**Product**
A B-flat trumpet with three finger valves, supplied with its mouthpiece.

**Who needs it and why**
School bands and music schools lend trumpets to pupils from about ten years old. They need one that a child can hold, that plays in tune with a band, and that pupils can drain, oil and clean themselves.

**Goals and targets**
- 20,000 a year. Works cost under €180, to sell at about €600.
- Fits a case well 600 mm long, 200 mm high and 150 mm wide.
- No more than 1.2 kg with mouthpiece.
- Tunes to A = 440 Hz at 25 °C; open notes within 30 cents of pitch.
- The valves lower the note by one, two and three semitones, each within 20 cents.
- While playing, the left hand can lengthen the first and third valves' loops, the third by at least 50 mm of tube.
- Buttons no more than 27 mm apart, travel up to 18 mm, force up to 3.5 N; they return by themselves.

**Must fit**
- Standard trumpet mouthpieces: shank taper 1:20, tip 9.7 mm, seated 24 to 26 mm deep.
- The common band bore, 11.6 to 11.7 mm.

**Loads and surroundings**
- 100 N along the mouthpiece; 30 N from the left thumb; 35 N upward from the right little finger; 30 N from the left ring finger; a 50 N tug on the third valve's loop.
- Blowing pressure up to 0.15 bar.
- Saliva, condensed breath, sweat and valve oil. Water must drain without taking anything apart.
- What lips and hands touch meets the nickel-release limits for skin contact.

**Who makes it**
A brass-instrument works with its own machining, tube, sheet-metal, joining, polishing and plating departments, and the usual outside suppliers of castings, forgings, pressings, plastics, rubber, springs and fasteners.

---

**What the pitch and the case demand**

A B-flat trumpet needs about 1.4 m of tube. The case allows 600 mm. The player holds the whole weight out in front, so the tube must be thin. Four hand loads and a push on the mouthpiece act on that thin tube, so each needs a broad seat.

**Decisions**

1. **Fold the tube twice.** Straight, it is 1.37 m long. Folded once it is still about 690 mm, and the bell points back at the player. With two bows it runs forward through the leadpipe, back to the valves, then round and forward through the bell. That gives 546 mm overall.

2. **One tube size.** The windway and slide legs use 12.7 x 0.5 mm C260 brass, with an 11.7 mm bore. Another 0.1 mm of wall would add about a fifth to the tube's mass. Outer slide tubes are 13.5 mm with a 12.75 mm bore, which leaves 0.05 mm on diameter for grease or oil. Few tube sizes also serve the cost aim.

3. **Pistons, not rotors.** A rotor makes a quarter turn. Within 18 mm of finger travel its crank can be at most 18/√2 = 12.7 mm long, and each valve needs a crank and link. A piston is pushed directly and lifts out for oiling. It has fewer pieces, so cost decides for it.

4. **A 16 mm stroke.** Each piston holds three copper liners, 12 x 0.3 mm. One carries the straight windway. The other two, a stroke higher, lead into and out of the valve's loop. The liners slant, so their ports are ovals up to about 15.5 mm high. In the first piston about 2 mm of wall remains between the two ports that stand in line at the front. A 14 mm stroke would leave almost none.

5. **Valves 24 mm apart.** Around the ports the casings are 19 mm outside and 17 mm in the bore, with 5 mm between them. The top caps are 22.8 mm across, so they clear each other by 1.2 mm; a closer pitch soon makes them touch.

6. **A light return.** The spring has 0.5 mm wire, ten coils and 39 mm free length. It is 24.8 mm long with the valve up and 8.8 mm with it down. At about 0.107 N/mm that gives 1.5 and 3.2 N. The moving parts weigh about 38 g, which takes off 0.4 N. An aluminium stem helps keep them light. An acetal guide with two unequal tabs lies in casing notches and passes through slots in the piston's barrel, so the piston cannot turn or, while the guide sits the right way round in the barrel, go in back to front.

7. **Tight bows on the valve loops.** Their centre radius is 12.7 mm, one tube diameter, so the legs stand 25.4 mm apart. A wider bow would take more room beside the valves. The outer fibre stretches by 6.35/12.7 = 50%, so the tube is annealed and filled for bending, then balled out to the bore. Four of the six knuckles at the casings are identical, for cost.

8. **Slides that the left hand can move.** The first slide has a thumb hook, the third a ring whose rod adjusts to the hand. The third travels 30 mm and so adds 60 mm of tube. A 4 mm shoulder screw with an O-ring under its head then stops it. Without a stop, an oiled slide could drop off. The first slide has none and relies on the thumb in its hook, so it needs one too.

9. **Water out at the bows.** The main and third crooks have sprung keys with cork pads. Blowing pressure on the main key's 3.8 mm lip is only 0.015 x 11.3 = 0.17 N; the cork is pressed on with an estimated 5 N.

10. **Bracing a thin tube.** Two forged S-shaped stays join the receiver and the leadpipe's front sleeve to the bell, and short turned braces tie casings and slide legs. Their feet are hollowed to the tubes. A 100 N push on the mouthpiece puts 100/14.3 = 7 MPa in the leadpipe's narrowest section.

11. **Silver outside.** Nickel plate would work against the nickel limit, and lacquer wears at the lips. About 10 microns of silver covers the mouthpiece and the outer brasswork. Threads on casings, buttons and clamp screw are cut 0.1 mm under size to make room for it.

**How each family is made**

- Bell: spun in C260 from a disc, with anneals; the rim is rolled round a 2 mm wire and the tail bent to the bow. A seamed cone is the safer start, but its seam must be brazed and dressed on every bell.
- Leadpipe: drawn over a tapered mandrel, which asks for a bore that never narrows toward the slide and an even wall.
- Slide tubes: cut from drawn tube; outer ones honed, inner ones ground, with tapered noses to find their bores.
- Casings, caps, buttons, mouthpiece and receiver: turned from free-cutting C360; caps and buttons have thread reliefs.
- Pistons: stainless 304 tube, ported, lined, brazed, then ground.
- Stays and finger hook: forged in CW617N, with oval sections that part in one plane.
- Thumb hook: bent from 4.5 mm phosphor-bronze wire.
- Key levers and saddles: cast brass, with 0.25 mm a side between lever and ears for casting tolerance.
- Guides moulded; felts, pads and corks die-cut; springs coiled in stainless 301.
- Bought from a catalogue: the 3.8 x 1.5 mm O-ring.

**Order of assembly**

1. Braze liners and plate into each piston, and grind it. Solder on the barrel, then cut its slots, located from the ports.
2. Silver-braze casings, spacers, connecting ports, knuckles and the second slide's short outer tubes into one block; finish the bores.
3. Soft-solder the other fixed slide tubes with tin-silver, which leaves the tubes hard.
4. Mount bell and leadpipe with braces and stays.
5. Solder each slide with its legs in a gauge.
6. Buff and plate, then fit keys, corks and screws.
7. Fit slides, stopper and ring. Build the valves, oil them and screw them in. Fit the mouthpiece.

**Check against the brief**

- Case: met; 546 mm long, 171 mm high, about 124 mm wide, in a well of 600 x 200 x 150 mm.
- Mass: met; 1.03 kg with mouthpiece, against 1.2 kg. Whether a ten-year-old can hold it up is to be tried.
- Bore: met as drawn in the inner slide tubes, but at 11.7 mm it lies on the upper limit, so its tolerance may only run smaller. The liners are 11.4 mm, under the range; playing must show whether they need a wider piston.
- Open notes: to be tested. I estimate all within about 25 cents with the main slide 8 mm out. The B-flat at 466 Hz comes true at only about 4 mm out, so there is little room to tune sharper.
- Valve intervals: to be tested. In tune, the open notes lie 116.5 Hz apart, so at 346 m/s the 1,373 mm of flared tube acts as 346/(2 x 116.5) = 1.485 m. The loops add an estimated 183, 95 and 300 mm, which is about 1, 7 and 19 cents flat; for the third, 1,200 x log2(1,785/1,485) = 319 cents. That leaves it only 1 cent to spare, so it must be played before its legs are cut to length. All three together come about 31 cents sharp, so the left hand must draw the third slide about 19 mm.
- Left-hand adjustment: met; 60 mm on the third, against 50 mm, and the first slide moves freely.
- Buttons: met for pitch (24 mm, limit 27) and travel (16 mm, limit 18). Before friction, force is 2.8 N at the bottom (limit 3.5), and 1.5 - 0.4 = 1.1 N returns them at the top; both to be tested.
- Mouthpiece seat: met at nominal size. It is drawn 26 mm deep in bare metal. Silver on both tapers takes 0.04/0.05 = 0.8 mm and the wedging fit 0.2 mm, leaving about 25 mm. A socket reamed 0.075 mm narrower would take another 0.075/0.05 = 1.5 mm, and at about 23.5 mm the seat would be too shallow, so shank and socket together may stray by only 1 x 0.05 = 0.05 mm.
- Hand loads: met only in part.
  - The thumb hook sees 30 x 10.4/8.95 = 35 MPa with the thumb seated, and about 89 MPa from a pull at its tips; annealed phosphor bronze yields at about 130 MPa. In 3 mm wire that pull would give 89 x (4.5/3)³ = 300 MPa and bend the brazed hook.
  - The finger hook reaches about 130 MPa if pulled at the very tip, close to yield. Its bend must grow from about 2.5 to 3 mm thick: 130 x (2.5/3)² = 90 MPa there.
  - The finger ring has a wall of only 1.55 mm; its strength and the grip of its hand-tightened screw are to be tested.
  - The stop screw sees 50/4.43 = 11 MPa, and the solder under its post about 50 x 5.25/42 = 6 MPa; 304 yields at about 205 MPa, and tin-silver bears over 20 MPa in a short tug.
- Mouthpiece push: to be tested. The direct stress in the leadpipe is low, but its bending and the share of braces and stays are not worked out.
- Draining: missed on the first and second loops. Keys empty the main and third bows; the first and second slides must be pulled out. Both crooks need keys too; the third's fits their radius, but its room beside thumb hook and pull knob has to be worked out, and it adds cost. Sealing at 0.15 bar is to be tested.
- Oiling and cleaning: valves and three slides come out by hand. The third slide's stop screw has only a slot; it needs a knurled head, so that pupils can do without a screwdriver.
- Saliva, sweat and oil: to be tested. The leadpipe is bare C260 inside and can lose its zinc; if it does, it needs a brass with less.
- Nickel release: to be tested. The thumb will wear through the silver on its hook, so the wire is phosphor bronze, which holds no nickel; nickel silver would lie bare against the skin.
- Cost: not costed; the sum against €180 is due before tooling. Direct pistons, few tube sizes, repeated knuckles and the seamless bell serve it.

Other weak spots: the slanting liners' mouths lie up to 1.4 mm off the casing ports' centres, which narrows the windway there. The narrowest wall between two piston ports is an estimated 0.5 mm. The tight bends and the spinning of the bell from a flat disc down to a 12 mm tail both need trials before tooling.

The keys that the first and second crooks need, the first slide's stop, the finger hook's thicker bend and the stop screw's knurled head are not yet in the model; they must be worked out and added before release.

design.py (build123d, millimetres) builds the pieces and their assembly, and ends with product, the parts list, where each made piece names the folder of its shop programs. Its other words: bodies: what moves as one, the first standing still; joins: how the copies of a body hold; joints: a tree, each at 0 in the pose drawn; stops: copies that meet at the end of a range; springs: their two ends; order: each copy with the way it comes from, and how far; show: about six seconds of the product at work; stands: false if it is held, hung or bolted down; comes_out: pulls right out; yearly: how many are made in a year; spec: the ratings, loads, sizes and flows of such a product. Part 1 of 2:

FILE: design.py
"""B-flat trumpet with three piston valves. The bell points along +x and the second valve stands on the z axis."""
from functools import cache
from math import atan, cos, degrees, hypot, pi, radians, sin, sqrt, tan

from build123d import *


# Tubing: ground inner tubes slide in honed outer ones, sealed by a film of grease or oil
TUBE_D, WALL = 12.7, 0.5
BORE = TUBE_D - 2 * WALL
OUTER_D, OUTER_BORE, FERRULE_BORE = 13.5, 12.75, 12.8
NOSE_D, NOSE_L = 0.4, 0.7  # by which the ends of inner tubes and pistons taper, to find their bores
LAP, SOLDER_GAP, PLAY = 4, 0.05, 0.1  # of a tube in its ferrule, of a soldered seat and of a loose fit
END_GAP = 0.5  # by which an inner tube stops short of the tube that it slides up to
PIPE_Z, LEAD_Y, BELL_Y, LEG_Y = 109.5, -21.5, 24, 13.5
SEAT = 0.5  # hooks and stays are hollowed to lie on their tubes

# Knuckles and valve crooks are seamless tube, annealed and filled for bending, and balled out to the bore afterwards
BEND_R = TUBE_D
KNUCKLE_TURN, FIRST_TURN, THIRD_TURN = 60, 72, 35  # the upper legs of the first and third slides lean to the right
KNUCKLE_X, KNUCKLE_LAP = 15, 2.5
KNUCKLE_REACH = (LEG_Y - BEND_R * (1 - cos(radians(KNUCKLE_TURN)))) / sin(radians(KNUCKLE_TURN))  # from the casing's axis to the bend
FIRST_Y, THIRD_Y = [KNUCKLE_REACH * sin(radians(turn)) + BEND_R * (1 - cos(radians(turn))) for turn in (FIRST_TURN, THIRD_TURN)]

# Valve block. A port is (bearing from +x, height)
PITCH, STROKE = 24, 16
VALVE_X = (-PITCH, 0, PITCH)
CASING_D, BALUSTER_D = 19, 20.5
CASING_BORE, CHAMBER_D = 17, 18.6
PORT_END_D = CASING_BORE + PLAY  # knuckles and connecting ports end just short of the bore
CASING_FOOT, BALUSTER_Z, CASING_TOP = 2, 84, 121
CASING = [(9.2, CASING_FOOT), (CASING_D / 2, CASING_FOOT + 0.3), (CASING_D / 2, BALUSTER_Z), (9.9, BALUSTER_Z + 0.4),
          (BALUSTER_D / 2, 100), (BALUSTER_D / 2, CASING_TOP - 0.3), (9.95, CASING_TOP)]
FINE, CAP_THREAD = 0.5, 4.5  # pitch of the cap and stem threads, and their length on the casing
SILVER_ROOM = 0.1  # by which the threads of casings, buttons and clamp screw are cut under size, for the silver on them and their mates
LEDGE_Z, LEAD_IN, NOTCH_Z, NOTCH_R = 90, 1.5, 88, 9.05  # funnel into the bore, and seat of the guide
CHAMBER = [(CASING_BORE / 2, LEDGE_Z), (CHAMBER_D / 2, LEDGE_Z + LEAD_IN), (CHAMBER_D / 2, CASING_TOP)]
INLET_Z, LINK_Z, TAIL_Z = 42.5, (43, 36), 30.5
FIRST_Z, SECOND_Z, THIRD_Z = [(z + sqrt((2 * BEND_R) ** 2 - lean ** 2), z)  # upper and lower leg of each slide
                              for z, lean in ((34.5, FIRST_Y - LEG_Y), (33.3, 0), (30, THIRD_Y - LEG_Y))]
SECOND_BEARING, SECOND_OFFSET, SECOND_PORT = 240, 2.7, 265
PORTS = [  # of each casing: the upper and lower port of the windway, then the upper and lower port of its slide
    [(0, LINK_Z[0]), (180 - KNUCKLE_TURN, TAIL_Z), (180 + FIRST_TURN, FIRST_Z[0]), (180 + KNUCKLE_TURN, FIRST_Z[1])],
    [(180, LINK_Z[0]), (0, LINK_Z[1]), *[(SECOND_PORT, z) for z in SECOND_Z]],
    [(-KNUCKLE_TURN, INLET_Z), (180, LINK_Z[1]), (THIRD_TURN, THIRD_Z[0]), (KNUCKLE_TURN, THIRD_Z[1])]]
SPACER_Z = (20, 74)

# Inside the valves. A piston is a thin tube with three liners, a vented plate below and the open barrel above
PISTON_D, PISTON_BORE, PISTON_FOOT, PISTON_TOP = 16.96, 16, 19, 86
PISTON = [((PISTON_D - NOSE_D) / 2, PISTON_FOOT), (PISTON_D / 2, PISTON_FOOT + NOSE_L), (PISTON_D / 2, PISTON_TOP)]
PLUG_D, PLATE_T = PISTON_BORE - SOLDER_GAP, 1.5
LINER_D, LINER_WALL, LINER_LEG, LINER_TRIM = 12, 0.3, 20, 16.9  # its legs are dressed off just under the piston's face
LINERS = {  # piston, passage, elbow, and how far each leg aims above its port
    "First lower liner": (0, 0, (-1.1, -1.4, 36.2), (-0.5, 0.2)), "First middle liner": (0, 1, (-1.1, -0.8, 51.3), (0.3, 0)),
    "First upper liner": (0, 2, (-1.4, 1.2, 67.7), (0.6, -0.7)),
    "Second lower liner": (1, 0, (1.6, 0.4, 35.6), (-1.4, 0)), "Second middle liner": (1, 1, (-0.2, 1.8, 51.3), (0.7, 0.6)),
    "Second upper liner": (1, 2, (1.6, 0.9, 67.8), (1.2, -0.4)),
    "Third lower liner": (2, 0, (-1.1, -0.5, 36.7), (-0.7, 0)), "Third middle liner": (2, 1, (-0.9, 0.9, 50.6), (0.1, 0.5)),
    "Third upper liner": (2, 2, (-1.6, 0.9, 65.2), (0.4, -0.1))}
BARREL_D, BARREL_BORE, PLUG_L, COLLAR_D, COLLAR_T, STEM_Z = 13.5, 11.5, 2.8, 16.7, 1, 116
BARREL_Z = PISTON_TOP - PLUG_L
BARREL = [(PLUG_D / 2, 0), (PLUG_D / 2, PLUG_L), (COLLAR_D / 2, PLUG_L), (COLLAR_D / 2, PLUG_L + COLLAR_T),
          (BARREL_D / 2, PLUG_L + COLLAR_T), (BARREL_D / 2, STEM_Z - BARREL_Z)]
SLOT_W, SLOT_Z = 3.15, (5.6, 23.3)
GUIDE_D, GUIDE_T, TAB_ROOT, TAB_W, SPRING_SEAT_D, SPRING_SEAT = 11, 3, 7.1, (3.8, 3), 8.8, 0.8
SPRING_D, SPRING_WIRE, SPRING_COILS, SPRING_FREE = 8.5, 0.5, 10, 39
STEM_THREAD, STEM_SPIGOT, STEM_CUP, FLANGE_T, FELT_D, FELT_T = 12, 4.5, 1, 2, 14, 3
SPRING_Z = NOTCH_Z + GUIDE_T - SPRING_SEAT
SPRING_L = STEM_Z - STEM_CUP - SPRING_Z

# Valve trim. A profile lists (radius, height) corners; a third figure rounds the corner
CAP_DEPTH, CAP_RELIEF, PAD_Z, PAD_D, PAD_T, BOSS_D = 4, 1, 5, 19, 2, 9
CAP_Z = CASING_TOP - CAP_DEPTH
BUTTON_Z = CAP_Z + PAD_Z + PAD_T + STROKE
STEM_D, STEM_HOLE, VENT_D, STUD_D, STUD_L = 5.8, 6.3, 5, 3, 5
STUD_ROOT, STEM_ROOT, FELT_HOLE = 2.3, 11.2, 6
PAD_HOLE = BOSS_D - 0.5  # the pad is stretched over the boss
TOP_CAP = [(10.9, 0), (11.1, 0.2), (11.1, 2.6, 0.5), (11.4, 3.2, 0.5), (11.4, 5.3, 0.8), (10.1, 6.6)]
BOTTOM_CAP = [(10.8, 0, 1), (10.8, 2, 1), (10.3, 3, 2), (10.2, 5.7), (9.9, CASING_FOOT + CAP_DEPTH)]
STEM = [(5.7, -STEM_SPIGOT), (STEM_THREAD / 2, 0.3 - STEM_SPIGOT), (STEM_THREAD / 2, 0), (7.25, 0), (7.25, FLANGE_T),
        (STEM_D / 2, FLANGE_T), (STEM_D / 2, BUTTON_Z - STEM_Z)]
BUTTON = [(1.15, -STUD_L), (STUD_D / 2, 0.35 - STUD_L), (STUD_D / 2, 0), (8.4, 0, 0.7), (8.4, 1.7, 0.7), (7.8, 2.1, 0.3), (7.7, 3.5, 0.8)]

# Mouthpiece and receiver: the standard trumpet shank, taper 1:20 with a 9.7 tip. Drawn in bare metal; silvered, it seats about 25 deep
RIM_X, MOUTHPIECE_L, TIP_D, TAPER, TAPER_L, SHANK_IN = -236, 87, 9.7, 1 / 20, 30, 26
MOUTHPIECE = [(13.25, 0, 2.5), (13.25, 9.8, 0.6), (10.6, 10.4, 0.4), (10.5, 11.8, 0.5), (9.5, 12.8, 1), (9.2, 20, 5), (4.7, 24.5, 2),
              (4.7, 30, 1), (6, 31.8, 1), (4.7, 33.6, 1), (4.7, 37.5, 1), ((TIP_D + TAPER * TAPER_L) / 2, 39.3, 1.5),
              ((TIP_D + TAPER * TAPER_L) / 2, MOUTHPIECE_L - TAPER_L), (TIP_D / 2, MOUTHPIECE_L)]
THROAT_D, THROAT_END = 3.65, 13
CUP = [(8.3, 0, 1.5), (6.7, 5.2, 6), (THROAT_D / 2, 7.8, 2.5), (THROAT_D / 2, THROAT_END - 2)]  # holds 1.1 cm3
BACKBORE = [(THROAT_D / 2, THROAT_END), (4.3, MOUTHPIECE_L)]
RECEIVER_X, RECEIVER_D, RECEIVER_L, RECEIVER_BORE = RIM_X + MOUTHPIECE_L - SHANK_IN, 12.3, 46, 9.65
RECEIVER = [(6.3, 0, 0.4), (6.8, 3, 8), (6.7, 9, 3), (6.1, 10.6, 0.4), (6.6, 11.7, 0.5), (RECEIVER_D / 2, 12.8, 0.5), (RECEIVER_D / 2, RECEIVER_L)]
WEDGE = 0.01  # the taper holds itself; a hand's push wedges it by less and stops 0.2 sooner
SOCKET_MOUTH = TIP_D + TAPER * SHANK_IN - WEDGE
SHANK_SOCKET = [(SOCKET_MOUTH / 2, 0), (RECEIVER_BORE / 2, (SOCKET_MOUTH - RECEIVER_BORE) / TAPER)]
SHANK_GAP = 3.5

# Leadpipe and main slide. The slide carries its upper outer tube, and parts from the lower one just behind its brace
SLEEVE_X, MAIN_PART_X, MAIN_X, MAIN_FERRULE_L, MAIN_INNER_L = 70.5, 119.5, 163, 9, 70
MAIN_INNER_X = (MAIN_X - LAP - MAIN_INNER_L - END_GAP, MAIN_X - LAP - MAIN_INNER_L)  # upper and lower
FILLER_L = MAIN_INNER_X[1] - END_GAP - PITCH - KNUCKLE_X - KNUCKLE_LAP  # carries the bore on from the lower inner tube to the knuckle
LEADPIPE = [(RIM_X + MOUTHPIECE_L + SHANK_GAP, 4.8), (RECEIVER_X + RECEIVER_L, 4.8), (-50, 5.7), (SLEEVE_X, TUBE_D / 2),
            (MAIN_INNER_X[0] - PLAY, TUBE_D / 2)]  # x, radius
MAIN_SPAN = hypot(LEAD_Y + LEG_Y, PIPE_Z - INLET_Z)
MAIN_R, MAIN_SINK = MAIN_SPAN / 2, 1  # the bow has one radius, for the bender, and begins just inside its tubes
MAIN_BRACE_X = 158.5
BRACE_ROD_D, BRACE_SOCKET_H, BRACE_SOCKET_DEPTH = 4, 6, 3

# Valve slides: where the crooks begin and the outer tubes part
FERRULE_L, SLIDE_RING_D, SLIDE_RING_L = 8, 15.5, 2.5
SLIDE_RING = [(SLIDE_RING_D / 2 - 0.4, 0), (SLIDE_RING_D / 2, 0.6, 0.8), (SLIDE_RING_D / 2, SLIDE_RING_L, 0.6)]
LEG_X = PITCH + KNUCKLE_X
FIRST_X, FIRST_BRACE_X, FIRST_FERRULE_L = -86.5, -72.5, 5.5
FIRST_PART_X = -LEG_X - FIRST_FERRULE_L
THIRD_X, THIRD_PART_X, THIRD_BRACE_X, THIRD_TRAVEL = 147, 98.5, 119, 30
SECOND_X, SECOND_LAP, SECOND_INNER_L = 23, 2, 11  # along the slide, from the casing's axis
KNOB_ANGLE = 60  # round the second crook, from its lower leg
KNOB = [(2.5, -0.7), (2.5, 0.4), (1.2, 1.3, 0.5), (1.2, 2.2, 0.5), (2.2, 3.3, 0.5), (2.2, 4.6, 0.8)]

# Braces between two tubes: the two diameters, the distance of the axes, and the brace's foot and waist
BRACES = {"spacer": (CASING_D, CASING_D, PITCH, 6.5, 5), "first": (OUTER_D, OUTER_D, 2 * BEND_R, 8, 4.5),
          "third": (OUTER_D, OUTER_D, 2 * BEND_R, 9, 5.5), "leadpipe": (BALUSTER_D, 12, -LEAD_Y, 10.5, 7),
          "bell": (BALUSTER_D, 16.7, BELL_Y, 10.5, 7),
          "lower": (OUTER_D, OUTER_D, hypot(2 * LEG_Y, INLET_Z - THIRD_Z[1]), 9, 6)}
LOWER_BRACE_X = 85  # ties the fixed lower tubes of the main and third slides together

# Stays. An oval bar lists its sections: share of its length, thickness, width
STAY_FOOT, STAY_R = 2.4, 16
STAY = [(0, STAY_FOOT, 6.2), (0.1, STAY_FOOT, 6.2), (0.36, 4.2, 4.8), (0.64, 4.2, 4.8), (0.9, STAY_FOOT, 6.2), (1, STAY_FOOT, 6.2)]
STAYS = {"rear": (RECEIVER_D, (-159, -134.5, -93, -66.5)), "front": (OUTER_D, (85, 110.5, 149.5, 179))}  # tube, and x of the ends and bends

# Bell: x and diameter at the middle of the wall. Flare, stem and bow are one piece
BOW_X = -126
RIM_WIRE, RIM_SLOPE, RIM_CURL = 2, 73, 285  # the rim is rolled round a wire
BELL = [(BOW_X, TUBE_D - WALL), (-64, 13.9), (37, 17.2), (114, 20.9), (162, 24.2), (195, 27), (227, 31), (255, 38),
        (275, 49.5), (290, 66.5), (299.5, 83), (305.5, 100), (309.5, 119.6)]
BOW_R = hypot(BELL_Y - LEG_Y, PIPE_Z - TAIL_Z) / 2

# Hooks, ring and stopper
HOOK_X, HOOK_R, HOOK_FOOT, HOOK_T, HOOK_TIP = 51, 9.6, 17.5, 2.6, 7
HOOK = [(0, 1.8, 4.8), (0.2, HOOK_T, 6.2), (0.5, 3, 6), (1, 2.1, 4.4)]
THUMB_R, THUMB_FLOOR, THUMB_D, THUMB_CHAMFER, THUMB_SEAT = 10.4, 3.5, 4.5, 0.6, 0.9
THUMB_FOOT_L, THUMB_FOOT_W, THUMB_FOOT_D = 10, 10, 15.1  # spreads the thumb's push over the thin tube
THUMB_X, THUMB_FOOT_X = -48.5, FIRST_PART_X - THUMB_FOOT_L / 2
RING_X, RING_D, RING_BORE, ROD, ROD_BACK, ROD_L = 75.5, 23.5, 20.4, 4, 2, 57
ROD_Z, RING_Z = THIRD_Z[0] + 10, THIRD_Z[0] + 21.2
RING = [(RING_D / 2, -ROD / 2, 0.7), (RING_D / 2, ROD / 2, 0.7)]
RING_INSIDE = [(RING_BORE / 2, -ROD / 2, 0.7), (RING_BORE / 2, ROD / 2, 0.7)]
HOLDER_X, HOLDER_L, HOLDER_W, HOLDER_HOLE, HOLDER_H, HOLDER_TOP = 109.5, 10, 7, 4.1, 10, 5.5
CLAMP_L, CLAMP_HEAD_D, CLAMP_HEAD_H = 4.4, 9, 3.5
CLAMP = [(1.15, 0), (STUD_D / 2, 0.35), (STUD_D / 2, CLAMP_L), (CLAMP_HEAD_D / 2, CLAMP_L, 0.4), (CLAMP_HEAD_D / 2, CLAMP_L + CLAMP_HEAD_H, 1)]
STOP_DROP, STOP_LEAN, STOP_EYE_HOLE = 12, 20, 4.4  # the stopper lies under the lower leg and a little to its left
STOP_POST, STOP_POST_Z = (6, 7, 1), (5, 15.5)  # length, width and corner radius of eye and post; from the leg's axis
STOP_EYE_X, STOP_POST_X = THIRD_PART_X - SLIDE_RING_L / 2, 104.5
STOP_D, STOP_HEAD, STOP_SLOT, STOP_THREAD, STOP_PITCH, STOP_THREAD_L = 4, (7, 4), (0.8, 1), 3, 0.5, 5.5
BUFFER_BORE, BUFFER_CORD = 3.8, 1.5  # an O-ring under the head stops the slide quietly
STOP_L = STOP_POST_X - STOP_EYE_X + THIRD_TRAVEL + BUFFER_CORD

# Water keys: radius of the crook; angles of drain and pivot from the lower leg; by how much both are raised; opening
KEYS = {"main": (MAIN_R, 31, 51, 2.5, 10.4), "third": (BEND_R, 32, 76, 0, 26.7)}
LEVERS = {  # from cup to tail: radius and angle of points round the crook's centre, and the oval sections
    "main": ([(47.6, 33.5), (50.6, 51), (48, 72), (46.1, 88.5)], [(0, 2.2, 4.5), (0.12, 2.4, 4.5), (0.33, 3.2, 8), (0.62, 2.6, 4.4), (1, 2.2, 3)]),
    "third": ([(25.3, 37), (26.9, 76), (27, 105), (30, 130)], [(0, 2.2, 4.5), (0.18, 2.3, 4.5), (0.42, 2.8, 8), (0.7, 2.4, 4.2), (1, 2.2, 3)])}
DRAIN_D, NIPPLE_D, NIPPLE_H, CORK_D, CORK_T, CORK_SQUEEZE = 3, 5.5, 1.8, 8, 4, 0.5  # the cork is bedded on the lip by hand
KEY_CUP = [(5.1, -1.1), (5.1, 2.4, 1.6)]
KEY_W, HUB_R, HUB_H, HUB_GAP = 8.4, 2.4, 3.8, 6
PIVOT_H, PIVOT_D, PIVOT_THREAD, PIVOT_PITCH, PIVOT_HEAD, PIVOT_SLOT = 4, 2.5, 2, 0.4, (4, 1.4), (0.6, 0.7)
EAR_R, TAPPED_EAR, PLAIN_EAR, SADDLE_TAIL, SADDLE_SKIRT, CAST_PLAY = 3, 2.4, 1.2, 4.5, 2.2, 0.25
EAR_Y = KEY_W / 2 + CAST_PLAY  # the inner faces of the saddle's ears
SADDLE_W = TAPPED_EAR + 2 * EAR_Y + PLAIN_EAR
COIL_R, COIL_WIRE, COIL_PITCH, COIL_TURNS, COIL_LEG = 2.5, 1, 1.05, 4.5, 4
COIL_PRELOAD = {"main": 38, "third": 22}  # degrees: each key opens with 2 to 3 N at its tail
COIL_OUT = COIL_R + COIL_WIRE / 2
COIL_PLAY, LEG_SEAT = 0.5, 3.5  # the lever is hollowed over the coil, as far as the seat of the spring's leg
DRILL_POINT, THREAD_DEPTH = 1 / tan(radians(59)), 1.25  # per radius, and on diameter per pitch
FLIP, UPRIGHT = Rot(180, 0, 0), Rot(90, 0, 0)


def half_section(profile):
    """The face between a profile and the z axis, ready to revolve."""
    with BuildSketch() as sketch:
        Polygon((0, profile[0][1]), *[corner[:2] for corner in profile], (0, profile[-1][1]), align=None)
        for r, z, *radius in profile:
            if radius:
                fillet(sketch.vertices().sort_by_distance((r, z, 0))[0], radius[0])
    return Plane.XZ * sketch.face()


def rod(d, z0, z1, mode=Mode.ADD):
    """A cylinder on the z axis."""
    with Locations((0, 0, (z0 + z1) / 2)):
        Cylinder(d / 2, z1 - z0, mode=mode)


def hole(d, z0, z1):
    rod(d, z0, z1, Mode.SUBTRACT)


def drilled(d, mouth, bottom):
    """A blind hole on the z axis that ends in the drill's point."""
    point = bottom + d / 2 * DRILL_POINT * (1 if bottom > mouth else -1)
    revolve(Plane.XZ * Face(Wire.make_polygon([(0, mouth), (d / 2, mouth), (d / 2, bottom), (0, point)])), mode=Mode.SUBTRACT)


def cross_cut(d, at, along=(1, 0, 0), length=30):
    """A cross hole, or the hollow in which a tube of diameter d lies."""
    with Locations(Plane(at, z_dir=along)):
        Cylinder(d / 2, length, mode=Mode.SUBTRACT)


def crook_cut(radius, place):
    """The hollow in which a crook lies; place is its centre."""
    with Locations(place):
        Torus(radius, TUBE_D / 2, mode=Mode.SUBTRACT)


def crown(radius):
    """A crook's centre, seen from what stands on its outer side."""
    return Pos(0, 0, -radius - TUBE_D / 2) * UPRIGHT


def route(start, heading, *moves):
    """A centre line of straights (length) and bends (angle, radius); a positive angle turns left."""
    with BuildLine() as line:
        at, way = Vector(start), Vector(1, 0).rotate(Axis.Z, heading)
        for move in moves:
            edge = JernArc(at, way, move[1], move[0]) if isinstance(move, tuple) else Line(at, at + way * move)
            at, way = edge @ 1, edge % 1
    return line.wire()


def bent(path, d=TUBE_D, wall=WALL):
    """Tube, or rod if it has no wall, along a centre line."""
    with BuildPart() as tube:
        with BuildSketch(Plane(path @ 0, x_dir=(0, 0, 1), z_dir=path % 0)):
            Circle(d / 2)
            if wall:
                Circle(d / 2 - wall, mode=Mode.SUBTRACT)
        sweep(path=path)
    return tube.part


def straight(length, d, bore):
    with BuildPart() as tube:
        rod(d, 0, length)
        hole(bore, 0, length)
    return tube.part

def oval_bar(path, sections, nose=3, count=36):
    """A bar along a flat centre line, whose oval sections blend into each other and close in rounded ends."""
    with BuildPart() as bar:
        for k in range(count):
            at = (1 - cos(pi * (k + 0.5) / count)) / 2
            low, high = next(pair for pair in zip(sections, sections[1:]) if at <= pair[1][0])
            blend = (1 - cos(pi * (at - low[0]) / (high[0] - low[0]))) / 2
            full = sqrt(1 - max(0, 1 - min(at, 1 - at) * path.length / nose) ** 2)
            thick, wide = [full * (a + (b - a) * blend) for a, b in zip(low[1:], high[1:])]
            with BuildSketch(Plane(path @ at, x_dir=(0, 0, 1), z_dir=path % at)):
                Ellipse(wide / 2, thick / 2)
        loft()
    return bar.part


def polar(radius, angle):
    """A point round a crook's centre; the angle counts from its lower leg."""
    return Vector(0, -radius).rotate(Axis.Z, angle)


def on_crook(radius, angle, height=0):
    """A place over a crook's outer side: x runs along the tube, -y outward."""
    return Pos(polar(radius + TUBE_D / 2 + height, angle)) * Rot(0, 0, angle)


def loop_plane(lower, upper):
    """At a lower leg, with x along the trumpet and y toward the upper leg."""
    return Location(Plane(lower, x_dir=(1, 0, 0), z_dir=Vector(1, 0, 0).cross(Vector(upper) - Vector(lower))))

def port_at(bearing, z, radius):
    return Vector(radius, 0, z).rotate(Axis.Z, bearing)


# Valves

def notch_outline():
    wide, narrow = [w / 2 + PLAY for w in TAB_W]
    return [(NOTCH_R, -wide), (NOTCH_R, wide), (0, wide), (0, narrow), (-NOTCH_R, narrow), (-NOTCH_R, -narrow), (0, -narrow), (0, -wide)]


def casing_ports(valve):
    """Knuckles and connecting ports go through the wall; the second slide's slanting tubes stand over theirs."""
    return [(BORE if bearing == SECOND_PORT else TUBE_D + SOLDER_GAP, bearing, z) for bearing, z in PORTS[valve]]


def port(d, bearing, z):
    cross_cut(d, port_at(bearing, z, CASING_D / 2), port_at(bearing, 0, 1), CASING_D / 2)


def make_casing(valve):
    with BuildPart() as casing:
        revolve(half_section(CASING))
        hole(CASING_BORE, CASING_FOOT, CASING_TOP)
        revolve(half_section(CHAMBER), mode=Mode.SUBTRACT)
        with BuildSketch(Plane.XY.offset(NOTCH_Z)):  # two unequal notches key the guide
            Polygon(*notch_outline(), align=None)
        extrude(amount=CASING_TOP - NOTCH_Z, mode=Mode.SUBTRACT)
        for sizes in casing_ports(valve):
            port(*sizes)
    return casing.part


def passages(valve):
    """The two ports of each passage of a piston: the open windway, and a stroke higher the ways into and out of the slide."""
    upper, lower, slide_upper, slide_lower = PORTS[valve]
    pairs = [(0, upper, lower), (STROKE, lower, slide_lower), (STROKE, upper, slide_upper)]
    return [[(bearing, z + lift) for bearing, z in ends] for lift, *ends in pairs]


def liner_legs(name):
    """The directions from a liner's elbow to its two ports, the longer leg first."""
    valve, passage, elbow, aims = LINERS[name]
    legs = [port_at(bearing, z + aim, PISTON_D / 2) - Vector(elbow) for (bearing, z), aim in zip(passages(valve)[passage], aims)]
    return [leg.normalized() for leg in sorted(legs, key=lambda leg: -leg.length)]


def piston_ports(valve):
    """Elbow and direction of each liner's leg."""
    return [(Vector(liner[2]), leg) for name, liner in LINERS.items() if liner[0] == valve for leg in liner_legs(name)]


def make_piston(valve):
    with BuildPart() as piston:
        revolve(half_section(PISTON))
        hole(PISTON_BORE, PISTON_FOOT, PISTON_TOP)
        for elbow, leg in piston_ports(valve):
            cross_cut(LINER_D + SOLDER_GAP, elbow + leg * LINER_LEG / 2, leg, LINER_LEG)
    return piston.part


def liner_place(name):
    """In its piston: the origin is the elbow, and the longer leg runs along +x."""
    long, short = liner_legs(name)
    return Location(Plane(LINERS[name][2], x_dir=long, z_dir=long.cross(short)))


def make_liner(name):
    """One length of soft tube, pushed in through one port and balled out to the other."""
    with BuildPart() as liner:
        with BuildLine():
            Polyline((LINER_LEG, 0), (0, 0), Vector(LINER_LEG, 0).rotate(Axis.Z, Vector.get_angle(*liner_legs(name))))
        with BuildSketch(Plane.YZ.offset(LINER_LEG)):
            Circle(LINER_D / 2)
            Circle(LINER_D / 2 - LINER_WALL, mode=Mode.SUBTRACT)
        sweep(transition=Transition.ROUND)
        with Locations(liner_place(name).inverse()):
            rod(LINER_TRIM, PISTON_FOOT, PISTON_TOP, Mode.INTERSECT)
    return liner.part


def make_piston_plate():
    return straight(PLATE_T, PLUG_D, VENT_D)


def make_barrel():
    """Its collar seats it square on the piston. The slots are cut after soldering, with the piston pegged by its ports."""
    with BuildPart() as barrel:
        top = BARREL[-1][1]
        revolve(half_section(BARREL))
        hole(BARREL_BORE, 0, top)
        hole(STEM_THREAD, top - STEM_SPIGOT - 1, top)
        with BuildSketch(Plane.YZ):
            with Locations((0, sum(SLOT_Z) / 2)):
                SlotCenterToCenter(SLOT_Z[1] - SLOT_Z[0], SLOT_W, rotation=90)
        extrude(amount=BARREL_D, both=True, mode=Mode.SUBTRACT)
    return barrel.part


def make_guide():
    """Its round necks let it go through the barrel's slot on edge and turn flat."""
    with BuildPart() as guide:
        Cylinder(GUIDE_D / 2, GUIDE_T)
        Cylinder(GUIDE_T / 2 - 0.02, 2 * TAB_ROOT, rotation=(0, 90, 0))
        tip = NOTCH_R - PLAY
        for side, width in zip((1, -1), TAB_W):
            with Locations((side * (TAB_ROOT + tip) / 2, 0)):
                Box(tip - TAB_ROOT, width, GUIDE_T)
        hole(SPRING_SEAT_D, GUIDE_T / 2 - SPRING_SEAT, GUIDE_T / 2)
        Hole(2)
    return guide.part


def make_valve_spring():
    return straight(SPRING_L, SPRING_D, SPRING_D - 2 * SPRING_WIRE)


def relief(d, z0, z1):
    """The undercut at the end of an outside thread, down to diameter d."""
    with BuildSketch(Plane.XY.offset(z0)) as ring:
        Circle(d)
        Circle(d / 2, mode=Mode.SUBTRACT)
    extrude(ring.sketch, amount=z1 - z0, mode=Mode.SUBTRACT)


def make_stem():
    with BuildPart() as stem:
        revolve(half_section(STEM))
        relief(STEM_ROOT, -1, 0)
        hole(SPRING_SEAT_D, -STEM_SPIGOT, -STEM_CUP)
        top = STEM[-1][1]
        hole(STUD_D, top - STUD_L - 1, top)
        drilled(STUD_D - FINE, top, top - STUD_L - 3)
    return stem.part


def make_button():
    with BuildPart() as button:
        revolve(half_section(BUTTON))
        relief(STUD_ROOT, -1, 0)
    return button.part


def make_top_cap():
    with BuildPart() as cap:
        revolve(half_section(TOP_CAP))
        hole(BALUSTER_D, 0, CAP_DEPTH)
        hole(BALUSTER_D + PLAY, CAP_DEPTH - CAP_RELIEF, CAP_DEPTH)
        hole(STEM_HOLE, 0, TOP_CAP[-1][1])
        with Locations((0, 0, PAD_Z)):
            add(straight(PAD_T, PAD_D, BOSS_D), mode=Mode.SUBTRACT)
    return cap.part


def make_bottom_cap():
    with BuildPart() as cap:
        revolve(half_section(BOTTOM_CAP))
        hole(CASING_D, CASING_FOOT, CASING_FOOT + CAP_DEPTH)
        hole(CASING_D + PLAY, CASING_FOOT, CASING_FOOT + CAP_RELIEF)
        hole(VENT_D, 0, CASING_FOOT)
    return cap.part


def make_felt():
    return straight(FELT_T, FELT_D, FELT_HOLE)


def make_pad():
    return straight(PAD_T, PAD_D + PLAY, PAD_HOLE)


# Windway

def make_connecting_port():
    with BuildPart() as link:
        add(straight(PITCH, TUBE_D, BORE))
        for z in (0, PITCH):
            cross_cut(PORT_END_D, (0, 0, z))
    return link.part


def knuckle_path(turn):
    start = CASING_BORE / 2 - 3
    end = KNUCKLE_X + KNUCKLE_LAP - PLAY - KNUCKLE_REACH * cos(radians(turn)) - BEND_R * sin(radians(turn))
    return route((start, 0), 0, KNUCKLE_REACH - start, (turn, BEND_R), end)


def make_knuckle(turn):
    with BuildPart() as knuckle:
        add(bent(knuckle_path(turn)))
        Cylinder(PORT_END_D / 2, 2 * TUBE_D, mode=Mode.SUBTRACT)
    return knuckle.part


CROOKS = {"main": (MAIN_R, LAP - MAIN_SINK), "first": (BEND_R, LAP), "second": (BEND_R, SECOND_LAP), "third": (BEND_R, LAP)}


def crook_path(name):
    radius, lap = CROOKS[name]
    return route((PLAY - lap, -radius), 0, lap - PLAY, (180, radius), lap - PLAY)


def drain(key):
    """Mouth and outward direction of a water key's hole."""
    radius, angle = KEYS[key][:2]
    return polar(radius + TUBE_D / 2, angle), polar(1, angle)


def make_crook(name):
    with BuildPart() as crook:
        add(bent(crook_path(name)))
        if name in KEYS:
            cross_cut(DRAIN_D, *drain(name), TUBE_D / 2)
    return crook.part


FERRULES = {"Ferrule": FERRULE_L, "Main ferrule": MAIN_FERRULE_L, "First ferrule": FIRST_FERRULE_L, "Second ferrule": 2 * SECOND_LAP,
            "Third sleeve": THIRD_X - THIRD_PART_X}
OUTER_TUBES = {"Leadpipe sleeve": MAIN_PART_X - SLEEVE_X, "Main upper tube": MAIN_X - MAIN_PART_X, "Main lower tube": MAIN_X - MAIN_FERRULE_L - LEG_X,
               "First upper tube": FIRST_PART_X - FIRST_X, "First lower tube": FIRST_PART_X - FIRST_X,
               "Third upper tube": THIRD_X - LEG_X - FERRULE_L, "Third lower tube": THIRD_PART_X - LEG_X}
INNER_TUBES = {"Main inner tube": MAIN_INNER_L, "First inner tube": -FIRST_X - LEG_X - KNUCKLE_LAP - LAP - END_GAP,
               "Second inner tube": SECOND_INNER_L, "Third inner tube": THIRD_X - LEG_X - KNUCKLE_LAP - LAP - END_GAP}


def make_ferrule(name):
    return straight(FERRULES[name], OUTER_D, FERRULE_BORE)


def make_outer_tube(name):
    return straight(OUTER_TUBES[name], OUTER_D, OUTER_BORE)


def inner_profile(name):
    nose, length = (TUBE_D - NOSE_D) / 2, INNER_TUBES[name]
    return [(nose, 0), (TUBE_D / 2, NOSE_L), (TUBE_D / 2, length - NOSE_L), (nose, length)]


def make_inner_tube(name):
    with BuildPart() as tube:
        revolve(half_section(inner_profile(name)))
        hole(BORE, 0, INNER_TUBES[name])
    return tube.part


def make_main_filler_tube():
    return straight(FILLER_L, TUBE_D, BORE)


def make_second_outer_tube():
    with BuildPart() as tube:
        add(straight(SECOND_X - 2 * SECOND_LAP, OUTER_D, OUTER_BORE))
        cross_cut(CASING_D, (0, -SECOND_OFFSET, 0))
    return tube.part


def make_slide_ring():
    with BuildPart() as ring:
        revolve(half_section(SLIDE_RING))
        hole(OUTER_D + SOLDER_GAP, 0, SLIDE_RING_L)
    return ring.part


def make_mouthpiece():
    with BuildPart() as mouthpiece:
        revolve(half_section(MOUTHPIECE))
        hole(THROAT_D, 0, MOUTHPIECE_L)
        revolve(cavity(CUP), mode=Mode.SUBTRACT)
        revolve(half_section(BACKBORE), mode=Mode.SUBTRACT)
    return mouthpiece.part


def cavity(profile):
    """The half section of a hollow whose mouths are rounded outward."""
    (r0, z0, *first), (r1, z1, *last) = profile[0], profile[-1]
    return half_section([(r0 + 2, z0 - 1), (r0 + 2, z0)] * bool(first) + profile + [(r1 + 2, z1), (r1 + 2, z1 + 1)] * bool(last))


def make_receiver():
    with BuildPart() as receiver:
        revolve(half_section(RECEIVER))
        hole(RECEIVER_BORE, 0, RECEIVER_L)
        revolve(half_section(SHANK_SOCKET), mode=Mode.SUBTRACT)
    return receiver.part


def make_leadpipe():
    """Seamless, drawn out over a tapered mandrel."""
    with BuildPart() as pipe:
        with BuildSketch():
            Polygon(*[(x, r - WALL) for x, r in LEADPIPE], *LEADPIPE[::-1], align=None)
        revolve(axis=Axis.X)
    return pipe.part


def bow_path():
    """About the bell's axis, from the stem round to the first valve."""
    return route((BOW_X, 0), 180, (-180, BOW_R), -BOW_X - LEG_X - KNUCKLE_LAP)


@cache
def bell_line():
    points = [Vector(x, d / 2) for x, d in BELL]
    return Edge.make_spline(points, [Vector(1, 0), Vector(1, 0).rotate(Axis.Z, RIM_SLOPE)], scale=False)


def bell_radius(x):
    return bell_line().intersect(Plane.YZ.offset(x))[0].Y + WALL / 2


def rim_curl():
    return JernArc(bell_line() @ 1, bell_line() % 1, (RIM_WIRE + WALL) / 2 + 0.02, RIM_CURL)


def bell_wall(*lines):
    """The bell's straight part, with the lines that run on from its ends."""
    with BuildPart() as bell:
        with BuildSketch():
            trace([bell_line(), *lines], line_width=WALL)
        revolve(axis=Axis.X)
    return bell.part


def make_bell():
    """Its rim is rolled round the wire, and then its tail is filled and bent to the bow."""
    with BuildPart() as bell:
        add(bell_wall(rim_curl().edge()))
        add(loop_plane((0, 0, 0), (0, LEG_Y - BELL_Y, TAIL_Z - PIPE_Z)) * bent(bow_path()))
    return bell.part


def make_rim_wire():
    with BuildPart() as wire:
        Torus(rim_curl().edge().arc_center.Y, RIM_WIRE / 2)
    return wire.part


# Braces and fittings

def brace_profile(name):
    d0, d1, span, foot, waist = BRACES[name]
    z0, z1, flare = d0 / 2 + 0.4, span - d1 / 2 - 0.4, (foot - waist) / 2
    return [(foot / 2, z0 - 0.4 * foot), (foot / 2, z0), (waist / 2, z0 + flare, 1), (waist / 2, z1 - flare, 1), (foot / 2, z1), (foot / 2, z1 + 0.4 * foot)]


def brace_hollows(name):
    """The tubes that a brace lies on; the leadpipe and the bell run square to the casing."""
    d0, d1, span = BRACES[name][:3]
    return [(d0, (0, 0, 0), (0, 1, 0) if d0 == BALUSTER_D else (1, 0, 0)), (d1, (0, 0, span), (1, 0, 0))]


def make_brace(name):
    with BuildPart() as brace:
        revolve(half_section(brace_profile(name)))
        for hollow in brace_hollows(name):
            cross_cut(*hollow)
    return brace.part


BRACE_SOCKET = [(4, 5), (4, 7.2), (2.9, 8, 0.8), (2.8, OUTER_D / 2 + BRACE_SOCKET_H - 1, 1), (2.3, OUTER_D / 2 + BRACE_SOCKET_H)]
BRACE_ROD_Z = OUTER_D / 2 + BRACE_SOCKET_H - BRACE_SOCKET_DEPTH


def make_brace_socket():
    with BuildPart() as socket:
        revolve(half_section(BRACE_SOCKET))
        hole(BRACE_ROD_D + SOLDER_GAP, BRACE_ROD_Z, BRACE_SOCKET[-1][1])
        cross_cut(OUTER_D, (0, 0, 0))
    return socket.part


def make_brace_rod():
    with BuildPart() as brace:
        rod(BRACE_ROD_D, BRACE_ROD_Z, MAIN_SPAN - BRACE_ROD_Z)
    return brace.part


def stay_corners(name):
    """Two points on the leadpipe's side, and two on the bell's."""
    d, xs = STAYS[name]
    return [Vector(x, LEAD_Y + d / 2) for x in xs[:2]] + [Vector(x, BELL_Y - bell_radius(x)) for x in xs[2:]]


def stay_hollows(name):
    (d, xs), (tip, _, heel, toe) = STAYS[name], stay_corners(name)
    bell_d, along = round(2 * bell_radius(xs[-1]) + SOLDER_GAP, 1), (toe - heel).normalized()
    return [(d, tip + Vector(15, -d / 2), (1, 0, 0)), (bell_d, (heel + toe) / 2 + along.rotate(Axis.Z, 90) * bell_d / 2, along)]


def stay_forging(name):
    lift = Vector(0, STAY_FOOT / 2 - SEAT)
    with BuildLine() as line:
        FilletPolyline(*[corner + lift * side for corner, side in zip(stay_corners(name), (1, 1, -1, -1))], radius=STAY_R)
    return oval_bar(line.wire(), STAY)


def make_stay(name):
    with BuildPart() as stay:
        add(stay_forging(name))
        for hollow in stay_hollows(name):
            cross_cut(*hollow, 50)
    return stay.part


HOOK_HOLLOW = (TUBE_D, (HOOK_FOOT / 2, SEAT - HOOK_T / 2 - TUBE_D / 2, 0))

THUMB_HOLLOW = (THUMB_FOOT_D, (0, THUMB_SEAT - THUMB_D / 2 - THUMB_FOOT_D / 2, 0))


def hook_forging():
    return oval_bar(route((HOOK_FOOT, 0), 180, HOOK_FOOT, (-170, HOOK_R), HOOK_TIP), HOOK, nose=4)


def make_finger_hook():
    with BuildPart() as hook:
        add(hook_forging())
        cross_cut(*HOOK_HOLLOW, length=40)
    return hook.part

def thumb_path():
    side = [2.5, (-16, 15), 8, (98, THUMB_R)]
    tip = route((0, 0), 0, THUMB_FLOOR / 2, *side[::-1]) @ 1
    return route((-tip.X, tip.Y), -82, *side, THUMB_FLOOR, *side[::-1])


def make_thumb_hook():
    with BuildPart() as hook:
        add(bent(thumb_path(), THUMB_D, 0))
        chamfer([face.edge() for face in hook.faces().filter_by(GeomType.PLANE)], THUMB_CHAMFER)
        cross_cut(*THUMB_HOLLOW)
    return hook.part


def make_thumb_foot():
    with BuildPart() as foot:
        Cylinder(THUMB_FOOT_D / 2, THUMB_FOOT_L, rotation=(0, 90, 0))
        cross_cut(OUTER_D, (0, 0, 0))
        Box(THUMB_FOOT_L, THUMB_FOOT_W, THUMB_FOOT_D, align=(Align.CENTER, Align.CENTER, Align.MAX), mode=Mode.INTERSECT)
    return foot.part


def make_pull_knob():
    with BuildPart() as knob:
        revolve(half_section(KNOB))
        crook_cut(BEND_R, Pos(0, -BEND_R, -TUBE_D / 2))
    return knob.part


def make_ring():
    with BuildPart() as ring:
        revolve(half_section(RING))
        revolve(cavity(RING_INSIDE), mode=Mode.SUBTRACT)
    return ring.part


ROD_HOLLOW = (RING_D, (ROD_BACK, 0, RING_Z - ROD_Z), (0, 1, 0))
HOLDER_HOLLOW = (OUTER_D, (0, 0, THIRD_Z[0] - ROD_Z))


def make_ring_rod():
    with BuildPart() as bar:
        Box(ROD_L, ROD, ROD, align=(Align.MIN, Align.CENTER, Align.CENTER))
        cross_cut(*ROD_HOLLOW)
    return bar.part


def make_ring_holder():
    with BuildPart() as holder:
        with Locations((0, 0, HOLDER_TOP - HOLDER_H / 2)):
            Box(HOLDER_L, HOLDER_W, HOLDER_H)
        Box(HOLDER_L, HOLDER_HOLE, HOLDER_HOLE, mode=Mode.SUBTRACT)
        hole(STUD_D, 0, HOLDER_TOP)
        cross_cut(*HOLDER_HOLLOW)
    return holder.part


def make_clamp_screw():
    with BuildPart() as screw:
        revolve(half_section(CLAMP))
        relief(STUD_ROOT, CLAMP_L - 1, CLAMP_L)
    return screw.part


def stop_post(tube_d, hole_d):
    with BuildPart() as post:
        with BuildSketch(Plane.XY.offset(STOP_POST_Z[0])):
            RectangleRounded(*STOP_POST)
        extrude(amount=STOP_POST_Z[1] - STOP_POST_Z[0])
        cross_cut(tube_d, (0, 0, 0))
        cross_cut(hole_d, (0, 0, STOP_DROP))
    return post.part


def make_stop_eye():
    return stop_post(SLIDE_RING_D, STOP_EYE_HOLE)


def make_stop_post():
    return stop_post(OUTER_D, STOP_THREAD)


def shoulder_screw(thread, pitch, thread_l, d, length, head, slot):
    """The shoulder is at z = 0, the thread below it."""
    with BuildPart() as screw:
        revolve(half_section([(d / 2, 0), (d / 2, length), (head[0] / 2, length), (head[0] / 2, length + head[1], 0.5)]))
        rod(thread, -thread_l, 0)
        relief(thread - THREAD_DEPTH * pitch, -pitch, 0)
        with Locations((0, 0, length + head[1])):
            Box(2 * head[0], slot[0], 2 * slot[1], mode=Mode.SUBTRACT)
    return screw.part


def make_stop_screw():
    return shoulder_screw(STOP_THREAD, STOP_PITCH, STOP_THREAD_L, STOP_D, STOP_L, STOP_HEAD, STOP_SLOT)


def make_stop_buffer():
    with BuildPart() as ring:
        Torus((BUFFER_BORE + BUFFER_CORD) / 2, BUFFER_CORD / 2)
    return ring.part


# Water keys

PIVOT_L = SADDLE_W - TAPPED_EAR + CAST_PLAY  # the shoulder seats, the head stands clear


def make_pivot_screw():
    return shoulder_screw(PIVOT_THREAD, PIVOT_PITCH, TAPPED_EAR, PIVOT_D, PIVOT_L, PIVOT_HEAD, PIVOT_SLOT)


def key_heights(name):
    """Of the nipple's lip, the cork's back and the pivot, over the crook."""
    return [height + KEYS[name][3] for height in (NIPPLE_H, NIPPLE_H - CORK_SQUEEZE + CORK_T, PIVOT_H)]


def key_places(name):
    (radius, drain_at, pivot_at), (_, cork_h, pivot_h) = KEYS[name][:3], key_heights(name)
    return on_crook(radius, 0, cork_h), on_crook(radius, pivot_at - drain_at, pivot_h)


def spring_room(name):
    """Between the lever's two cheeks; it opens the same way as the cup."""
    outline = [(-COIL_OUT - 1, COIL_OUT), (-COIL_OUT - 1, -COIL_OUT), (0, -COIL_OUT - COIL_PLAY), (LEG_SEAT, -COIL_OUT), (COIL_LEG + 1, -COIL_OUT)]
    corners = [(key_places(name)[1] * Pos(*corner)).position for corner in outline]
    return Pos(0, 0, -HUB_GAP / 2) * Solid.extrude(Face(Wire.make_polygon([*corners, (corners[-1].X, 0), (corners[0].X, 0)])), (0, 0, HUB_GAP))


def key_casting(name):
    """The origin is the crook's centre and the cup lies on -y."""
    (cup, pivot), (points, sections) = key_places(name), LEVERS[name]
    with BuildPart() as key:
        add(oval_bar(Edge.make_spline([polar(r, angle - KEYS[name][1]) for r, angle in points]), sections, nose=1.5))
        with BuildSketch(Plane(pivot)):
            Circle(HUB_R)
            Rectangle(2 * HUB_R, HUB_H, align=(Align.CENTER, Align.MAX))
        extrude(amount=KEY_W / 2, both=True)
        add(spring_room(name), mode=Mode.SUBTRACT)
        revolve(cup * UPRIGHT * half_section(KEY_CUP), Axis.Y)
        with Locations(cup * UPRIGHT):
            hole(CORK_D + PLAY, -CORK_T, 0)
    return key.part


def make_key(name):
    with BuildPart() as key:
        add(key_casting(name))
        with Locations(key_places(name)[1]):
            Hole((PIVOT_D + PLAY) / 2)
    return key.part


def saddle_casting(name):
    height = key_heights(name)[2]
    with BuildPart() as saddle:
        with BuildSketch(Plane.XZ.offset(EAR_Y + TAPPED_EAR)):
            with Locations((0, height)):
                Circle(EAR_R)
                Rectangle(2 * EAR_R, height, align=(Align.CENTER, Align.MAX))
        extrude(amount=-SADDLE_W)
        Box(4 * EAR_R, 2 * EAR_Y, 4 * height, mode=Mode.SUBTRACT)
        with Locations((-EAR_R, -EAR_Y - TAPPED_EAR, -SADDLE_SKIRT)):
            Box(2 * EAR_R, SADDLE_W, SADDLE_SKIRT + height - COIL_OUT, align=Align.MIN)
        with Locations((0, -EAR_Y, -SADDLE_SKIRT)):  # the spring's leg bears on this tail
            Box(SADDLE_TAIL, 2 * EAR_Y, SADDLE_SKIRT + height - COIL_OUT, align=Align.MIN)
        crook_cut(KEYS[name][0], crown(KEYS[name][0]))
    return saddle.part


def make_key_saddle(name):
    with BuildPart() as saddle:
        add(saddle_casting(name))
        for side, d in ((1, PIVOT_D + PLAY), (-1, PIVOT_THREAD)):
            cross_cut(d, (0, side * EAR_Y, key_heights(name)[2]), (0, 1, 0), 2 * EAR_Y)
    return saddle.part


def nipple_profile(name):
    lip = key_heights(name)[0]
    return [(NIPPLE_D / 2, -1), (NIPPLE_D / 2, lip - 0.8), (DRAIN_D / 2 + 0.4, lip)]


def make_nipple(name):
    with BuildPart() as nipple:
        revolve(half_section(nipple_profile(name)))
        Hole(DRAIN_D / 2)
        crook_cut(KEYS[name][0], crown(KEYS[name][0]))
    return nipple.part


def make_cork():
    with BuildPart() as cork:
        rod(CORK_D, -CORK_T, 0)
    return cork.part


SPRING_TIPS = [(COIL_LEG, side * COIL_R, -side * COIL_TURNS * COIL_PITCH / 2) for side in (1, -1)]


def make_key_spring():
    with BuildPart() as spring:
        low, high = SPRING_TIPS[0][2] - COIL_WIRE / 2, SPRING_TIPS[1][2] + COIL_WIRE / 2
        rod(2 * COIL_OUT + 0.02, low - 0.01, high + 0.01)
        Hole(COIL_R - COIL_WIRE / 2 - 0.01)
        for _, y, z in SPRING_TIPS:
            with Locations((COIL_LEG / 2, y, z)):
                Cylinder(COIL_WIRE / 2, COIL_LEG, rotation=(0, 90, 0))
    return spring.part


# Places

def along_x(x, y, z):
    return Pos(x, y, z) * Rot(0, 90, 0)


FIRST_LEGS, THIRD_LEGS = [*zip((-FIRST_Y, -LEG_Y), FIRST_Z)], [*zip((THIRD_Y, LEG_Y), THIRD_Z)]  # y and z, upper and lower
FIRST_PLANE, THIRD_PLANE = [loop_plane((0, *lower), (0, *upper)) for upper, lower in (FIRST_LEGS, THIRD_LEGS)]
MAIN_PLANE = loop_plane((0, -LEG_Y, INLET_Z), (0, LEAD_Y, PIPE_Z))
SECOND_PLANE = Rot(0, 0, SECOND_BEARING) * Pos(0, SECOND_OFFSET, 0)
LOWER_PLANE = loop_plane((0, LEG_Y, THIRD_Z[1]), (0, -LEG_Y, INLET_Z))
STOP_PLANE = Pos(0, LEG_Y, THIRD_Z[1]) * Rot(180 + STOP_LEAN, 0, 0)
STOP_AT = STOP_PLANE * along_x(STOP_POST_X - STOP_POST[0] / 2, 0, STOP_DROP) * FLIP
CROOK_AT = {"main": MAIN_PLANE * Pos(MAIN_X - MAIN_SINK, MAIN_R),
            "first": FIRST_PLANE * Pos(FIRST_X, BEND_R) * Rot(0, 0, 180),
            "second": SECOND_PLANE * Pos(SECOND_X, 0, SECOND_Z[1] + BEND_R) * UPRIGHT,
            "third": THIRD_PLANE * Pos(THIRD_X, BEND_R)}
KNUCKLES = {  # casing, port, the way it turns, and the tube that it enters
    "Knuckle-1": (2, 0, 1, "Main lower tube"), "Knuckle-2": (2, 3, -1, "Third lower tube"), "Knuckle-3": (0, 3, -1, "First ferrule-2"),
    "Knuckle-4": (0, 1, 1, "Ferrule-1"), "First knuckle-1": (0, 2, -1, "First ferrule-1"), "Third knuckle-1": (2, 2, -1, "Ferrule-2")}
KNUCKLE_AT = [Pos(VALVE_X[v], 0, PORTS[v][p][1]) * Rot(0, 0, PORTS[v][p][0]) * Rot(90 - 90 * turn, 0, 0) for v, p, turn, _ in KNUCKLES.values()]
LINER_AT = {name: Pos(VALVE_X[liner[0]], 0, 0) * liner_place(name) for name, liner in LINERS.items()}
DRAIN_AT = [CROOK_AT[name] * on_crook(key[0], key[1]) * UPRIGHT for name, key in KEYS.items()]
PIVOT_AT = [CROOK_AT[name] * on_crook(key[0], key[2], key_heights(name)[2]) for name, key in KEYS.items()]
SADDLE_AT = [CROOK_AT[name] * on_crook(key[0], key[2]) * UPRIGHT for name, key in KEYS.items()]
LEAD_SLOPE = (LEADPIPE[3][1] - LEADPIPE[2][1]) / (LEADPIPE[3][0] - LEADPIPE[2][0])
HOOK_Z = PIPE_Z + TUBE_D / 2 - LEAD_SLOPE * (SLEEVE_X - HOOK_X) + HOOK_T / 2 - SEAT

if __name__ == "__main__":
    def each_valve(z, piece):
        return [Pos(x, 0, z) * piece for x in VALVE_X]

    def liner(name):
        return LINER_AT[name] * make_liner(name)

    ferrule = {name: make_ferrule(name) for name in FERRULES}
    outer = {name: make_outer_tube(name) for name in OUTER_TUBES}
    inner = {name: make_inner_tube(name) for name in INNER_TUBES}
    knuckle, spacer = make_knuckle(KNUCKLE_TURN), make_brace("spacer")
    rim = rim_curl().edge().arc_center
    assembly = Compound(children=[
        Pos(VALVE_X[0], 0, 0) * make_casing(0),  # First casing-1
        Pos(VALVE_X[1], 0, 0) * make_casing(1),  # Second casing-1
        Pos(VALVE_X[2], 0, 0) * make_casing(2),  # Third casing-1
        *[along_x(x, 0, z) * make_connecting_port() for x, z in zip(VALVE_X, LINK_Z)],  # Connecting port
        *[along_x(x, 0, z) * spacer for x in VALVE_X[:2] for z in SPACER_Z],  # Spacer
        *[place * knuckle for place in KNUCKLE_AT[:4]],  # Knuckle
        KNUCKLE_AT[4] * make_knuckle(FIRST_TURN),  # First knuckle-1
        KNUCKLE_AT[5] * make_knuckle(THIRD_TURN),  # Third knuckle-1
        Pos(VALVE_X[0], 0, 0) * make_piston(0),  # First piston-1
        Pos(VALVE_X[1], 0, 0) * make_piston(1),  # Second piston-1
        Pos(VALVE_X[2], 0, 0) * make_piston(2),  # Third piston-1
        liner("First lower liner"),  # First lower liner-1
        liner("First middle liner"),  # First middle liner-1
        liner("First upper liner"),  # First upper liner-1
        liner("Second lower liner"),  # Second lower liner-1
        liner("Second middle liner"),  # Second middle liner-1
        liner("Second upper liner"),  # Second upper liner-1
        liner("Third lower liner"),  # Third lower liner-1
        liner("Third middle liner"),  # Third middle liner-1
        liner("Third upper liner"),  # Third upper liner-1
        *each_valve(PISTON_FOOT, make_piston_plate()),  # Piston plate
        *each_valve(BARREL_Z, make_barrel()),  # Barrel
        *each_valve(NOTCH_Z + GUIDE_T / 2, make_guide()),  # Guide
        *each_valve(SPRING_Z, make_valve_spring()),  # Valve spring
        *each_valve(STEM_Z, make_stem()),  # Stem
        *each_valve(STEM_Z + FLANGE_T, make_felt()),  # Felt
        *each_valve(CAP_Z, make_top_cap()),  # Top cap
        *each_valve(CAP_Z + PAD_Z, make_pad()),  # Pad
        *each_valve(BUTTON_Z, make_button()),  # Button
        *each_valve(0, make_bottom_cap()),  # Bottom cap

        along_x(RIM_X, LEAD_Y, PIPE_Z) * make_mouthpiece(),  # Mouthpiece-1
        along_x(RECEIVER_X, LEAD_Y, PIPE_Z) * make_receiver(),  # Receiver-1
        Pos(0, LEAD_Y, PIPE_Z) * make_leadpipe(),  # Leadpipe-1
        Pos(HOOK_X, LEAD_Y, HOOK_Z) * Rot(0, -degrees(atan(LEAD_SLOPE)), 0) * UPRIGHT * make_finger_hook(),  # Finger hook-1
        Pos(0, 0, PIPE_Z) * UPRIGHT * make_brace("leadpipe"),  # Leadpipe brace-1
        Pos(0, 0, PIPE_Z) * UPRIGHT * FLIP * make_brace("bell"),  # Bell brace-1
        Pos(0, 0, PIPE_Z) * make_stay("rear"),  # Rear stay-1
        Pos(0, 0, PIPE_Z) * make_stay("front"),  # Front stay-1
        Pos(0, BELL_Y, PIPE_Z) * make_bell(),  # Bell-1
        along_x(rim.X, BELL_Y, PIPE_Z) * make_rim_wire(),  # Rim wire-1

        along_x(-LEG_X - FERRULE_L, LEG_Y, TAIL_Z) * ferrule["Ferrule"],  # Ferrule-1

        along_x(SLEEVE_X, LEAD_Y, PIPE_Z) * outer["Leadpipe sleeve"],  # Leadpipe sleeve-1
        along_x(MAIN_PART_X, LEAD_Y, PIPE_Z) * outer["Main upper tube"],  # Main upper tube-1
